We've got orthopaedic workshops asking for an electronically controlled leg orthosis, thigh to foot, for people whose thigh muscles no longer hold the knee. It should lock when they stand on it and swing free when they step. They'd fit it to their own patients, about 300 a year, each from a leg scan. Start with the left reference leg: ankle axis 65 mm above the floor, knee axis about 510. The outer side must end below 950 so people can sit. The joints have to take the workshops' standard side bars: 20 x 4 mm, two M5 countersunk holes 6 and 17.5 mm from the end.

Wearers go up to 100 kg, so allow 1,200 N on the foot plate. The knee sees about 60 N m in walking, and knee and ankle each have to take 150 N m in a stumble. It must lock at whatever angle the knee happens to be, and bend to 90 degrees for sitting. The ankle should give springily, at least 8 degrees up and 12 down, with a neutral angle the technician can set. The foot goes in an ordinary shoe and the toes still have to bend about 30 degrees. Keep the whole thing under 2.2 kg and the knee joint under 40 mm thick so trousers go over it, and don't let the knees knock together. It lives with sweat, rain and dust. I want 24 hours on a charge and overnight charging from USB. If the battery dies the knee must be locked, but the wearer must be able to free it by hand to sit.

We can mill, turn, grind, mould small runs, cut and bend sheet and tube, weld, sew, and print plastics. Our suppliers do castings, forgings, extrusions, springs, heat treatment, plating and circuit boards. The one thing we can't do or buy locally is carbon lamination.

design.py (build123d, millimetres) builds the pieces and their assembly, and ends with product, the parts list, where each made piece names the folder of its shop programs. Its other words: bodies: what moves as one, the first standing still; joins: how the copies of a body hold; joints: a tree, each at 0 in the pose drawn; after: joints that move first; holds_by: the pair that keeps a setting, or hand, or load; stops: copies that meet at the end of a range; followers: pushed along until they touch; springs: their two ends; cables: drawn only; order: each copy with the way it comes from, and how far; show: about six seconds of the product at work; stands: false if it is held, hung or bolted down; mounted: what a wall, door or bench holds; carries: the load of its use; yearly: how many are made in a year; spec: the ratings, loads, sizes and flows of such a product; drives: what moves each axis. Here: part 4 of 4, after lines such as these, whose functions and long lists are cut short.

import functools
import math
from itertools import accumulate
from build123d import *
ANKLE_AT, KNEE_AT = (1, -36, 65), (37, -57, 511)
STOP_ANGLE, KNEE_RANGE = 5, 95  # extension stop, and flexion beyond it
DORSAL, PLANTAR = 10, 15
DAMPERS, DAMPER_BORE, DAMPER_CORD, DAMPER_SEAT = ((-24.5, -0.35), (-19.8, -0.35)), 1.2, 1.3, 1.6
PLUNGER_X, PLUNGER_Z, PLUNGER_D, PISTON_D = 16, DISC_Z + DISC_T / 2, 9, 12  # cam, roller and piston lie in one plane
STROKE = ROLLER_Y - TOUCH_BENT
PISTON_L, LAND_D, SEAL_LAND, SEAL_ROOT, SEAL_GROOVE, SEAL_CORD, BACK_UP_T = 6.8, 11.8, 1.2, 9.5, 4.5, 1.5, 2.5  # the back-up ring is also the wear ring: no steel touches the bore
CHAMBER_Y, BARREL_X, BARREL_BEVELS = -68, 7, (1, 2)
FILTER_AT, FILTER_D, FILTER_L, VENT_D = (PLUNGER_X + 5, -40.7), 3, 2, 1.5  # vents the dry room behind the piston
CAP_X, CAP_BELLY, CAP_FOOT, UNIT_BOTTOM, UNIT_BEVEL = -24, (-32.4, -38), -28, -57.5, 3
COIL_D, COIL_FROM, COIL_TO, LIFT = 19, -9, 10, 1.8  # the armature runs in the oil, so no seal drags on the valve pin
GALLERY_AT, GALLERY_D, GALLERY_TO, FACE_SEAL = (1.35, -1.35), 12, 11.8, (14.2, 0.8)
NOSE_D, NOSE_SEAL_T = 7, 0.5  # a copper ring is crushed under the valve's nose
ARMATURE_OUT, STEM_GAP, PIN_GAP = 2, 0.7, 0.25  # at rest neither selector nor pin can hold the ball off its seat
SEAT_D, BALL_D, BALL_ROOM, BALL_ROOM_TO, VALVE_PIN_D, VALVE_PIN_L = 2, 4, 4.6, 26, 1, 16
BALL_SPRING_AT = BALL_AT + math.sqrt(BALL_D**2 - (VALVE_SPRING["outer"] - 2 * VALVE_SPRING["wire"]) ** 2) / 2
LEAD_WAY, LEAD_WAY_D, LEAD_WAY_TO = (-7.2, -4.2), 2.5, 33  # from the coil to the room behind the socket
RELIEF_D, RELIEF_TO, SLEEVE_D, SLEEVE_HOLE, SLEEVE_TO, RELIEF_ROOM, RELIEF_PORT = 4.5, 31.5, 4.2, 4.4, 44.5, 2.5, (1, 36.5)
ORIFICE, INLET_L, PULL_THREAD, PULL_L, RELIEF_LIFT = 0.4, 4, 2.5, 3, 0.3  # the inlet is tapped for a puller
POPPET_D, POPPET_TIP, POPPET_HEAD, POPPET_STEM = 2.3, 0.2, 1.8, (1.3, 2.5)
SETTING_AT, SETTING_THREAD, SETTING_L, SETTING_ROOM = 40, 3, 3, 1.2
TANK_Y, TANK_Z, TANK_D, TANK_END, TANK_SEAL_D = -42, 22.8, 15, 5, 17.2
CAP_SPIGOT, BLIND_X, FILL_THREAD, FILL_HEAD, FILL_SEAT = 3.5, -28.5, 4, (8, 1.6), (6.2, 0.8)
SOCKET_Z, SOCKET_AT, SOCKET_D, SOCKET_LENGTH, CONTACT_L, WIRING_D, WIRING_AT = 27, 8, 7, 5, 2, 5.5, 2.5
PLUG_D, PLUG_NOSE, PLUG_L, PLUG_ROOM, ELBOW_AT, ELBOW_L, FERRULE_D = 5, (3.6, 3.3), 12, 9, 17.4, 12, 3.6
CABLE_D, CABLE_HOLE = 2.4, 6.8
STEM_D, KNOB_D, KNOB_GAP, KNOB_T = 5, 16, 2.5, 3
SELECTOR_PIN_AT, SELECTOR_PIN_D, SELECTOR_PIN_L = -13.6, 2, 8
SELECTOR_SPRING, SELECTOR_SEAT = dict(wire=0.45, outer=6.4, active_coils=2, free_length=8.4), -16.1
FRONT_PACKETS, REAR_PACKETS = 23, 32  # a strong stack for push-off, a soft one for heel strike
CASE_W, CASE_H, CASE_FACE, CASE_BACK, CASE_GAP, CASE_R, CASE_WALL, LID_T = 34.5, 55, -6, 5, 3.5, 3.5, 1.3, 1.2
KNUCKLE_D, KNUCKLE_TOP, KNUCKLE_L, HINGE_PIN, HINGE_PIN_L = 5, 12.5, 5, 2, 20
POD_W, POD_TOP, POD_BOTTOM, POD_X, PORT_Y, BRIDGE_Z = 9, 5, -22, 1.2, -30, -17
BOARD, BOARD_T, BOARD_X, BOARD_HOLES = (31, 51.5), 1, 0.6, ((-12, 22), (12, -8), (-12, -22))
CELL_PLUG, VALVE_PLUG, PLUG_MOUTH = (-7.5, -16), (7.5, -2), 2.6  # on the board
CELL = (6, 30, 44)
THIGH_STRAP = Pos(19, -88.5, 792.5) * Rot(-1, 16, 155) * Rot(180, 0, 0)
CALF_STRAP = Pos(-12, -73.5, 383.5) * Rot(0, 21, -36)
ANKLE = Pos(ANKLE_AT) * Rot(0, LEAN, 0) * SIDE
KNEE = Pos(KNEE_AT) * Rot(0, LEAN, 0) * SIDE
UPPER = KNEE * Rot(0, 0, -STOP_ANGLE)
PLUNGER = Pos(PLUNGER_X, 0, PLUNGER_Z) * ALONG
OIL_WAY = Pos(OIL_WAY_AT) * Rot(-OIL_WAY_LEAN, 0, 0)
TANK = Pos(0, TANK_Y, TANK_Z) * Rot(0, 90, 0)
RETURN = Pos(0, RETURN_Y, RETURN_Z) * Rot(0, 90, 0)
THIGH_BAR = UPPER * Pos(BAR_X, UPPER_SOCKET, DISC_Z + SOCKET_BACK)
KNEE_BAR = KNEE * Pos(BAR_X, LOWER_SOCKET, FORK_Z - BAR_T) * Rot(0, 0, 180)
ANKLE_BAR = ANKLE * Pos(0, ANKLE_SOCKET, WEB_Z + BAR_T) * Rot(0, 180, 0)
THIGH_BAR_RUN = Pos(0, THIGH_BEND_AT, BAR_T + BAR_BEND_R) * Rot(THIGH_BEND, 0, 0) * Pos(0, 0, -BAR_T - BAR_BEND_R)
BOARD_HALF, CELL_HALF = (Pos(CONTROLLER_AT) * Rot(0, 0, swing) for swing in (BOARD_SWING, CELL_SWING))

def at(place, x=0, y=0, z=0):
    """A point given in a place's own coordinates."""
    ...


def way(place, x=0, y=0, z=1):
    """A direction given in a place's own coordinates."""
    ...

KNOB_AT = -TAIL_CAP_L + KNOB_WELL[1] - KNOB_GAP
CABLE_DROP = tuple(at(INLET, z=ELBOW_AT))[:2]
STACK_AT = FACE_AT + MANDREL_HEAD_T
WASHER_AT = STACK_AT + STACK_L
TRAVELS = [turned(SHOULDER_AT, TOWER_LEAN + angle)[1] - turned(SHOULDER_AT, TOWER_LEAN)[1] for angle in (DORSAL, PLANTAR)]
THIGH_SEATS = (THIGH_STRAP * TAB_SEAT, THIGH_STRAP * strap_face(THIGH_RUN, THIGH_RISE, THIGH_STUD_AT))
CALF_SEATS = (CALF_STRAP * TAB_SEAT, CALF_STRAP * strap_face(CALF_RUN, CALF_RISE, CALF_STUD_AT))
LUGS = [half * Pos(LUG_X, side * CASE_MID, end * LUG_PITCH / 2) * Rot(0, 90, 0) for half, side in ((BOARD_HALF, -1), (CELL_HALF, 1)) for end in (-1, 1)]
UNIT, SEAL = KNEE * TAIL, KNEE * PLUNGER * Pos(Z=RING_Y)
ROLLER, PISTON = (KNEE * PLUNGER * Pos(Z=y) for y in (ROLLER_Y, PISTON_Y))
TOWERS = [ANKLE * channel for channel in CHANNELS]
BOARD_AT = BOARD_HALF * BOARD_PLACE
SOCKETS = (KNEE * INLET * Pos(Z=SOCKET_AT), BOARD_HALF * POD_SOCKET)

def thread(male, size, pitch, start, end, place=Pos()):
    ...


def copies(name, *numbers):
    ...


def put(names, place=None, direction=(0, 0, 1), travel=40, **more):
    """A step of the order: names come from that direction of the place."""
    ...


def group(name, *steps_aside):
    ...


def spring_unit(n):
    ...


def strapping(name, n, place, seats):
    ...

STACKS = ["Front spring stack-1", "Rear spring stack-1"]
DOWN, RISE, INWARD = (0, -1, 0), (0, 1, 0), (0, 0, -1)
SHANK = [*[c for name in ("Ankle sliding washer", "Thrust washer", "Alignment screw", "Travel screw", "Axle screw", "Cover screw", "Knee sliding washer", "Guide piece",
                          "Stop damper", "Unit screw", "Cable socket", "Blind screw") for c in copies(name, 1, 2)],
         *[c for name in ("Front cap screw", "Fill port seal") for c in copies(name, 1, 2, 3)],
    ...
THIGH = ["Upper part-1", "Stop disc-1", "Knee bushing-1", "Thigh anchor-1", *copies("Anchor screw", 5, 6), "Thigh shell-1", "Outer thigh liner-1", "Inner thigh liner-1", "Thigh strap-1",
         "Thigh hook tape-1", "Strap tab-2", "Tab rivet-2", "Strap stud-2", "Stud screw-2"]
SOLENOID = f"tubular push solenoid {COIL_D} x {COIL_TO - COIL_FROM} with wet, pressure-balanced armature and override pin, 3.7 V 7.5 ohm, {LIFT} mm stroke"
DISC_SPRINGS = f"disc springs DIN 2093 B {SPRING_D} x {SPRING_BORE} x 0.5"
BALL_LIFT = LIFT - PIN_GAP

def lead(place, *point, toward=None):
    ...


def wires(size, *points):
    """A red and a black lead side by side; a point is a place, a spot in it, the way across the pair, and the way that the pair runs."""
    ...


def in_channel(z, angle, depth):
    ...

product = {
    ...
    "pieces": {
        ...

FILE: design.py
        "Selector pin": {"bought": f"ISO2338 {SELECTOR_PIN_D}x{SELECTOR_PIN_L}"},
        "Hinge pin": {"bought": f"ISO2338 {HINGE_PIN}x{HINGE_PIN_L}"},
        "Valve ball": {"bought": f"BALL {BALL_D}"},
        "Stop damper": {"bought": f"ORING {DAMPER_BORE}x{DAMPER_CORD}"},
        # The plunger's seal is the only soft one on the locked oil, and is polyurethane of 92 Shore A; the other O-rings are NBR
        "Plunger seal": {"bought": f"ORING {SEAL_ROOT}x{SEAL_CORD}"},
        "Back-up ring": {"bought": f"back-up and wear ring {SEAL_ROOT} x {PISTON_D} x {BACK_UP_T}, PEEK, scarf-cut", "finish": "#b9a98c plastic", "material": "PTFE", "grams": 0.14},
        "Nose seal": {"bought": f"annealed copper sealing ring {BALL_ROOM} x {NOSE_D} x {NOSE_SEAL_T}", "finish": "copper", "material": "copper"},
        "Wiper": {"bought": f"ORING {PLUNGER_D}x1"},
        "Buffer": {"bought": f"ORING {PLUNGER_D}x1"},
        "Valve seal": {"bought": f"ORING {GALLERY_D}x1"},
        "Front cap seal": {"bought": f"ORING {TANK_D}x1"},
        "Fill port seal": {"bought": f"ORING {FILL_THREAD}x1"},
        "Front spring stack": {"bought": f"{DISC_SPRINGS}, {FRONT_PACKETS} packets of 3", "finish": "blackened steel", "material": "spring steel", "grams": 25},
        "Rear spring stack": {"bought": f"{DISC_SPRINGS}, {REAR_PACKETS} packets of 2", "finish": "blackened steel", "material": "spring steel", "grams": 23},
        "Solenoid": {"bought": SOLENOID, "finish": "zinc steel", "grams": 28},
        "Solenoid armature": {"bought": SOLENOID, "finish": "steel", "grams": 6},
        # The bladder is moulded to order by a rubber maker, not sold from stock
        "Air bladder": {"bought": "rubber air bladder 14 x 22, filled to 4 bar", "finish": "black rubber", "material": "rubber NBR", "grams": 0.6},
        "Fill valve": {"bought": "air fill valve M4 with barbed nipple", "finish": "brass", "material": "brass C360", "grams": 1, "threads": [thread(True, FILL_THREAD, 0.7, CAP_X + CAP_SPIGOT, CAP_X + CAP_SPIGOT - FILL_THREAD)]},
        "Air filter": {"bought": f"porous polyethylene vent plug {FILTER_D} x {FILTER_L}", "finish": "white plastic", "material": "HDPE", "grams": 0.02},
        "Cable socket": {"bought": "MCX jack with a plain round body and solder cups, 1 A", "finish": "nickel brass", "grams": 1},
        "Cable plug": {"bought": "MCX plug, straight, on the 300 mm cable, 1 A", "finish": "nickel brass", "grams": 0.9},
        "Knee plug": {"bought": "MCX plug, angled, on the 300 mm cable, 1 A", "finish": "nickel brass", "grams": 1.6},
        "Cell": {"bought": "lithium-polymer cell 603044, 3.7 V 850 mAh, with its own protection circuit and thermistor cut-off", "finish": "aluminium", "grams": 16},
        "Mode button": {"bought": "silicone key cap 8.5", "finish": "black rubber", "material": "silicone", "grams": 0.2},
    },
    "bodies": {
        "foot": ["Foot plate-1", "Toe piece-1", "Stirrup-1", "Ankle bushing-1", *copies("Stirrup screw", 1, 2, 3)],
        "shank": SHANK,
        "thigh": THIGH,
        "plunger": ["Plunger-1", "Roller fork-1", "Roller pin-1", "Plunger seal-1", "Back-up ring-1"],
        "roller": ["Roller-1"],
        "valve": ["Solenoid armature-1", "Valve pin-1"],
        "ball": ["Valve ball-1"],
        "relief": ["Relief poppet-1"],
        "selector": ["Selector-1", "Selector pin-1"],
        "front mandrel": ["Mandrel-1", "Retainer-1"],
        "rear mandrel": ["Mandrel-2", "Retainer-2"],
    },

    "joins": [
        ["Stirrup-1", "Foot plate-1", "glue"], ["Ankle bushing-1", "Stirrup-1", "press"],
        ["Toe piece-1", "Foot plate-1", "glue"],  # with a flexible acrylic adhesive on bare, roughened faces; it also fills the rebate's run-out
        ["Shank anchor-1", "Shank shell-1", "glue"], ["Anchor cover-1", "Shank anchor-1", "glue"], ["Anchor cover-1", "Shank shell-1", "glue"], ["Thigh anchor-1", "Thigh shell-1", "glue"],
        ["Shank anchor-1", "Ankle body-1", "glue"], ["Shank anchor-1", "Lower part-1", "glue"], ["Thigh anchor-1", "Upper part-1", "glue"],
        # The liners are stuck on with a tape that peels, to reach the controller's screws
        *[[f"{side} {limb.lower()} liner-1", f"{limb} shell-1", "glue"] for side in ("Outer", "Inner") for limb in ("Shank", "Thigh")],
        ["Calf hook tape-1", "Calf strap-1", "sew"], ["Thigh hook tape-1", "Thigh strap-1", "sew"],
        ["Stop disc-1", "Upper part-1", "glue"],  # with retaining compound; the lobe bears on the upper part's rear face
        ["Knee bushing-1", "Stop disc-1", "press"], ["Extension stop-1", "Lower part-1", "press"],
        ["Guide piece-1", "Lower part-1", "glue"], ["Guide piece-2", "Housing-1", "glue"], ["Relief seat-1", "Housing-1", "press"], ["Oil way plug-1", "Housing-1", "press"],
        ["Roller fork-1", "Plunger-1", "press"], ["Roller pin-1", "Roller fork-1", "press"], ["Valve pin-1", "Solenoid armature-1", "press"],
        ["Selector pin-1", "Selector-1", "press"], ["Air filter-1", "Housing-1", "press"], ["Air bladder-1", "Fill valve-1", "press"],
        ["Cable socket-1", "Housing-1", "glue"], ["Cable socket-2", "Board case-1", "glue"], ["Hinge pin-1", "Board case-1", "glue"], ["Lamp window-1", "Board case-1", "glue"],
        ["Knee plug-1", "Cable socket-1", "press"], ["Cable plug-1", "Cable socket-2", "press"],  # their sprung fingers snap in
        ["Cell-1", "Cell case-1", "glue"],  # on stretch-release tape
        ["Mode button-1", "Board case-1", "press"], *[[c, "Shank shell-1", "press"] for c in copies("Insert", 1, 2, 3, 4)],  # the knurled inserts are set with heat
    ],
    "joints": [
        {"name": "ankle", "type": "hinge", "on": "foot", "moves": "shank", "at": ANKLE_AT, "axis": (0, 1, 0), "range": [-DORSAL, PLANTAR], "holds_by": ["Mandrel-2", "Stirrup-1"]},
        {"name": "knee", "type": "hinge", "on": "shank", "moves": "thigh", "at": KNEE_AT, "axis": (0, 1, 0), "range": [0, KNEE_RANGE], "holds_by": ["Roller-1", "Stop disc-1"]},
        {"name": "plunger", "type": "slide", "on": "shank", "moves": "plunger", "at": tuple(SEAL.position), "axis": tuple(way(SEAL, *INWARD)), "range": [0, STROKE + 0.5], "holds_by": "load"},
        {"name": "valve", "type": "slide", "on": "shank", "moves": "valve", "at": tuple(UNIT.position), "axis": tuple(way(UNIT)), "range": [0, LIFT]},
        {"name": "ball", "type": "slide", "on": "shank", "moves": "ball", "at": tuple(UNIT.position), "axis": tuple(way(UNIT)), "range": [0, LIFT]},
        {"name": "relief", "type": "slide", "on": "shank", "moves": "relief", "at": tuple(UNIT.position), "axis": tuple(way(UNIT)), "range": [0, RELIEF_LIFT], "holds_by": "load"},
        {"name": "roller", "type": "hinge", "on": "plunger", "moves": "roller", "at": tuple(ROLLER.position), "axis": (0, 1, 0)},
        {"name": "selector", "type": "slide", "on": "shank", "moves": "selector", "at": tuple(UNIT.position), "axis": tuple(way(UNIT)), "range": [0, KNOB_GAP],
         "after": {"valve": LIFT}},  # the stem pushes the armature ahead of it
        *[{"name": name, "type": "slide", "on": "shank", "moves": name, "at": tuple(tower.position), "axis": tuple(way(tower)), "range": [0, travel + 1]}
          for name, tower, travel in zip(("front mandrel", "rear mandrel"), TOWERS, TRAVELS)],
    ],
    "stops": [
        {"joint": "knee", "at": 0, "between": ["Upper part-1", "Extension stop-1"]},
        {"joint": "knee", "at": KNEE_RANGE, "between": ["Stop disc-1", "Lower part-1"]},
        {"joint": "ankle", "at": -DORSAL, "between": ["Mandrel-1", "Travel screw-1"]},
        {"joint": "ankle", "at": PLANTAR, "between": ["Mandrel-2", "Travel screw-2"]},
    ],
    "followers": [
        {"joint": "plunger", "between": ["Roller-1", "Stop disc-1"], "toward": -1},  # pushed out by the air spring through the oil
        {"joint": "ball", "between": ["Valve ball-1", "Valve pin-1"], "toward": -1},
        {"joint": "front mandrel", "between": ["Mandrel-1", "Stirrup-1"], "toward": -1},
        {"joint": "rear mandrel", "between": ["Mandrel-2", "Stirrup-1"], "toward": -1},
    ],
    "springs": [
        *[{"copy": STACKS[n], "from": [name, tuple(at(TOWERS[n], z=STACK_AT))], "to": ["shank", tuple(at(TOWERS[n], z=WASHER_AT))]} for n, name in enumerate(("front mandrel", "rear mandrel"))],
        {"copy": "Valve spring-1", "from": ["ball", tuple(at(UNIT, z=BALL_SPRING_AT))], "to": ["shank", tuple(at(UNIT, z=BALL_ROOM_TO))]},
        {"copy": "Relief spring-1", "from": ["relief", tuple(at(UNIT, z=RELIEF_TO + POPPET_HEAD))], "to": ["shank", tuple(at(UNIT, z=SETTING_AT))]},
        {"copy": "Selector spring-1", "from": ["selector", tuple(at(UNIT, z=KNOB_AT))], "to": ["shank", tuple(at(UNIT, z=SELECTOR_SEAT))]},
    ],
    # The wearer moves knee and ankle; the controller moves only the valve
    # The solenoid pushes with 0.7 N across its open gap and 1 N where the pin meets the ball, whose spring presses with 0.45 N: it opens on an unloaded knee only
    "drives": [{"joint": "valve", "by": ["Solenoid-1", "Solenoid armature-1"], "rated": 0.7, "peak": 1, "speed": 70}],
    # Supply: the cell, 3.7 V, 0.55 A at most; it is charged at 0.21 A from the 5 V USB port through the board's charger.
    # Rail +3V0, 30 mA, from the board's regulator: radio controller, motion sensor, lamp and mode button, all on the board.
    # Solenoid: 3.7 V, 0.5 A to pull in and 0.1 A to hold (25 mA from the cell, pulsed), switched by two of the board's transistors in series, with a flyback diode;
    # the second one's own timer cuts the current 0.3 s after it begins and blocks it for the next 0.5 s,
    # and then until that transistor's own signal has gone off and come on anew. The current runs
    # through the pod's socket, the 300 mm cable and the knee's socket. Without current the valve is shut and the knee locked.
    # The cable's spare length lies looped in the shell's pocket and isn't drawn
    "cables": [
        {"d": CABLE_D, "finish": "black rubber", "through": [
            lead(SOCKETS[1], 0, 0, SOCKET_LENGTH + PLUG_L, toward=(0, 0, 1)), in_channel(375, -42, 2.5), in_channel(400, -42, 1.6), in_channel(418, -30, 1.6), in_channel(436, -24, 1.6),
            in_channel(447, -38, 1.6), in_channel(447, -58, 1.6), in_channel(446, -78, 1.8), lead(KNEE, CABLE_DROP[0] - 7, CABLE_DROP[1], -6, toward=(1, 0, 0)),
            lead(KNEE, CABLE_DROP[0] + 1, CABLE_DROP[1], 2, toward=(0, 0, 1)), lead(KNEE, *CABLE_DROP, SOCKET_Z - ELBOW_L, toward=(0, 0, 1))]},
        *wires(0.8, (UNIT, (*LEAD_WAY, COIL_TO), (0, 1, 0), (0, 0, 1)), (UNIT, (*LEAD_WAY, LEAD_WAY_TO - 4), (0, 1, 0), (0, 0, 1)), (SOCKETS[0], (0, 0, -CONTACT_L), (0, 1, 0), (0.8, 0, 0.6))),
        *wires(0.8, (SOCKETS[1], (0, 0, -CONTACT_L), (1, 0, 0), (-0.4, 0.7, -0.6)), (SOCKETS[1], (-2.2, 4, -3), (0, 0, 1), (0, 1, 0)),
               (BOARD_AT, (VALVE_PLUG[0] + PLUG_MOUTH, VALVE_PLUG[1], BOARD_T + 1.5), (0, 1, 0), (-1, 0, 0))),
        *wires(1, (CELL_HALF, (-2, CASE_GAP + 5, 2.5 - CELL[2] / 2), (1, 0, 0), (0, -1, 0)), (CELL_HALF, (-2, CASE_GAP, BRIDGE_Z), (0, 0, 1), (0, -1, 0)),
               (BOARD_HALF, (-2, -CASE_GAP - 1, BRIDGE_Z), (0, 0, 1), (0, -1, 0)), (BOARD_AT, (CELL_PLUG[0] - PLUG_MOUTH, CELL_PLUG[1], BOARD_T + 1.5), (0, 1, 0), (1, 0, 0))),
    ],
    "order": [
        put("Foot plate-1"), put("Toe piece-1", Pos(), (0, 0, -1), 10),
        group("stirrup", put("Stirrup-1"), put("Ankle bushing-1", ANKLE, travel=10)),
        put("@stirrup", ANKLE, RISE, 30), put(copies("Stirrup screw", 1, 2, 3), ANKLE, INWARD, 15),
        group("ankle body", put("Ankle body-1"), put("Ankle sliding washer-1", path=[tuple(way(ANKLE)), tuple(way(ANKLE, 0, -30, 0))])),
        put("@ankle body", ANKLE, RISE, 30), put("Ankle bearing nut-1", ANKLE, INWARD, 15), put("Ankle sliding washer-2", ANKLE, travel=10),
        put("Ankle cover-1", ANKLE, travel=10), put(["Axle screw-1", "Cover screw-1"], ANKLE, travel=20),
        *spring_unit(1), *spring_unit(2),
        group("board half", put("Board case-1"), put(["Lamp window-1", "Mode button-1"], BOARD_HALF, (1, 0, 0), 15), put("Cable socket-2", SOCKETS[1], travel=10),
              put("Controller board-1", BOARD_HALF, (1, 0, 0), 10), put(copies("Board screw", 1, 2, 3), BOARD_HALF, (1, 0, 0), 10), put("Case lid-1", BOARD_HALF, (1, 0, 0), 5)),
        group("cell half", put("Cell case-1"), put("Cell-1", CELL_HALF, (1, 0, 0), 15), put("Case lid-2", CELL_HALF, (1, 0, 0), 5)),
        group("controller", put("@board half"), put("@cell half", CELL_HALF, RISE, 15), put("Hinge pin-1", BOARD_HALF, travel=45), put("Cable plug-1", SOCKETS[1], travel=10)),
        group("shank", put("Shank shell-1"), put("Shank anchor-1", ANKLE, INWARD, 25), put("Anchor cover-1", ANKLE, INWARD, 25),
              put(copies("Insert", 1, 2), LUGS[0], travel=15), put(copies("Insert", 3, 4), LUGS[2], travel=15), put("@controller", Pos(), (1, 0, 0), 35),
              put(copies("Controller screw", 1, 2), LUGS[0], travel=15), put(copies("Controller screw", 3, 4), LUGS[2], travel=15), *strapping("Calf", 1, CALF_STRAP, CALF_SEATS),
              put("Outer shank liner-1", Pos(), (0.5, 0.87, 0), 20), put("Inner shank liner-1", Pos(), (0.6, -0.8, 0), 20)),
        put("@shank", ANKLE, RISE, 35), put(copies("Anchor screw", 1, 2), ANKLE_BAR, travel=15),
        put("Lower part-1", KNEE, RISE, 30), put(copies("Anchor screw", 3, 4), KNEE_BAR, travel=15),
        put(["Extension stop-1", *copies("Stop damper", 1, 2), "Guide piece-1"], KNEE, travel=15), put("Knee bearing nut-1", KNEE, INWARD, 15), put("Knee sliding washer-1", KNEE, travel=15),
        group("thigh", put("Thigh shell-1"), put("Thigh anchor-1", THIGH_BAR * THIGH_BAR_RUN, DOWN, 250), *strapping("Thigh", 2, THIGH_STRAP, THIGH_SEATS),
              put("Outer thigh liner-1", Pos(), (-0.2, 1, 0), 20), put("Inner thigh liner-1", Pos(), (-0.2, -1, 0), 20),
              put("Upper part-1", UPPER, INWARD, 10), put(copies("Anchor screw", 5, 6), THIGH_BAR, travel=15), put("Stop disc-1", UPPER, travel=10), put("Knee bushing-1", UPPER, travel=10)),
        put("@thigh", KNEE, travel=15),
        group("relief valve", put("Relief seat-1"), *[put(f"Relief {name}-1", UNIT, travel=15) for name in ("poppet", "spring", "screw")]),
        group("solenoid", put(["Solenoid-1", "Solenoid armature-1"]), put("Valve pin-1", UNIT, travel=10)),
        group("tail", put("Tail cap-1"), put("Selector spring-1", UNIT, INWARD, 10), put("Selector-1", UNIT, INWARD, 15), put("Selector pin-1", UNIT, RISE, 22), put("Solenoid spring-1", UNIT, travel=12)),
        group("plunger", put("Plunger-1"), put("Back-up ring-1", in_place="opened"), put("Plunger seal-1", SEAL, INWARD, 8),
              group("guide", put("Guide ring-1"), put("Wiper-1", SEAL, travel=6), put("Buffer-1", SEAL, INWARD, 4)), put("@guide", SEAL, travel=25),
              put("Roller fork-1", SEAL, travel=8), put("Roller-1", SEAL, travel=14), put("Roller pin-1", KNEE, travel=14)),
        group("air spring", put("Front cap-1"), put("Fill port seal-1", KNEE * TANK, travel=8), put("Fill valve-1", KNEE * TANK, travel=8), put("Air bladder-1", KNEE * TANK, travel=8), put("Front cap seal-1", KNEE * TANK, travel=30),
              put("Fill port seal-2", KNEE * TANK, INWARD, 8), put("Blind screw-1", KNEE * TANK, INWARD, 10)),
        # With the valve held open, the unit is drawn empty and filled with oil through its rear port; the oil isn't drawn
        group("hydraulic unit", put("Housing-1"), put("Oil way plug-1", KNEE * OIL_WAY, INWARD, 6), put("@relief valve", UNIT, INWARD, 48),
              *[put(f"{name}-1", UNIT, INWARD, 30) for name in ("Valve spring", "Valve ball", "Nose seal", "Valve body", "Valve seal")],
              put("@solenoid", UNIT, INWARD, 25), put("@tail", UNIT, INWARD, 15), put(copies("Closing screw", 1, 2, 3, 4), UNIT, INWARD, 30),
              put("@plunger", SEAL, travel=35), put("Guide piece-2", SEAL, travel=30), put(["Clamp screw-1", "Air filter-1"], KNEE, INWARD, 8),
              put("@air spring", KNEE * TANK, INWARD, 32), put(copies("Front cap screw", 1, 2, 3), KNEE * TANK, INWARD, 18),
              put("Fill port seal-3", KNEE * RETURN, travel=8), put("Blind screw-2", KNEE * RETURN, travel=10), put("Cable socket-1", SOCKETS[0], travel=25)),
        put("Knee sliding washer-2", KNEE, travel=5), put("@hydraulic unit", KNEE, travel=25), put(copies("Unit screw", 1, 2), KNEE, INWARD, 15),
        put("Knee cover-1", KNEE, travel=15), put(["Axle screw-2", "Cover screw-2"], KNEE, travel=20),
        put("Knee plug-1", path=[tuple(way(SOCKETS[0], z=9)), tuple(way(KNEE, z=25))]), put("Cable cover-1", SOCKETS[0], travel=15), put("Cable cover screw-1", SOCKETS[0], travel=15),
    ],
    "show": [
        {"move": {"ankle": 10}, "seconds": 0.6}, {"move": {"ankle": -DORSAL}, "seconds": 1}, {"move": {"valve": LIFT}, "seconds": 0.2},
        {"move": {"knee": 60, "ankle": -4}, "seconds": 0.9}, {"move": {"knee": 0, "ankle": 0, "valve": 0}, "seconds": 0.9},
        {"move": {"selector": KNOB_GAP, "valve": KNOB_GAP - STEM_GAP}, "seconds": 0.2},
        {"move": {"knee": 90, "ankle": -8}, "seconds": 1.1}, {"move": {"knee": 0, "ankle": 0}, "seconds": 1.1},
        {"move": {"selector": 0, "valve": 0}, "seconds": 0.2},
    ],
    "carries": [{"on": ["Foot plate-1"], "newtons": 1200}],
    "stands": False,  # it is worn: the wearer's foot and shoe hold the foot plate
    "mounted": ["Foot plate-1"],
    # The locked knee holds 150 N m with 940 bar under the piston, and 60 N m of walking with 375; at 160 N m the relief valve lets it sink.
    # Beyond 50 degrees of flexion the cam's lever arm shortens, and the lock holds less: 130 N m at 60 degrees, 85 at 75; at 95 the flexion stop takes over.
    # At 150 N m the anchors reach their yield point; they must still be made stronger, because stumbles recur.
    # With the valve open the oil stands at the air spring's pressure, 4 bar when the knee is straight and 16 when it is fully bent.
    "spec": {"grams": 1700, "size": [None, None, 850], "volts": 3.7, "watts": 2, "run_hours": 24,
             "loads": [{"joint": "knee", "newton_metres": 150}, {"joint": "ankle", "newton_metres": 150}, {"in": "Housing-1", "bar": 1000}],
             "flows": [{"of": "oil", "bar": 18, "in": tuple(at(KNEE * PLUNGER, z=CHAMBER_Y + 1)), "out": tuple(at(KNEE * TANK, z=TANK_END - 0.6)), "open": {"valve": LIFT, "ball": BALL_LIFT}, "shut": {"valve": 0, "ball": 0}, "bore": 1.5}]},
}
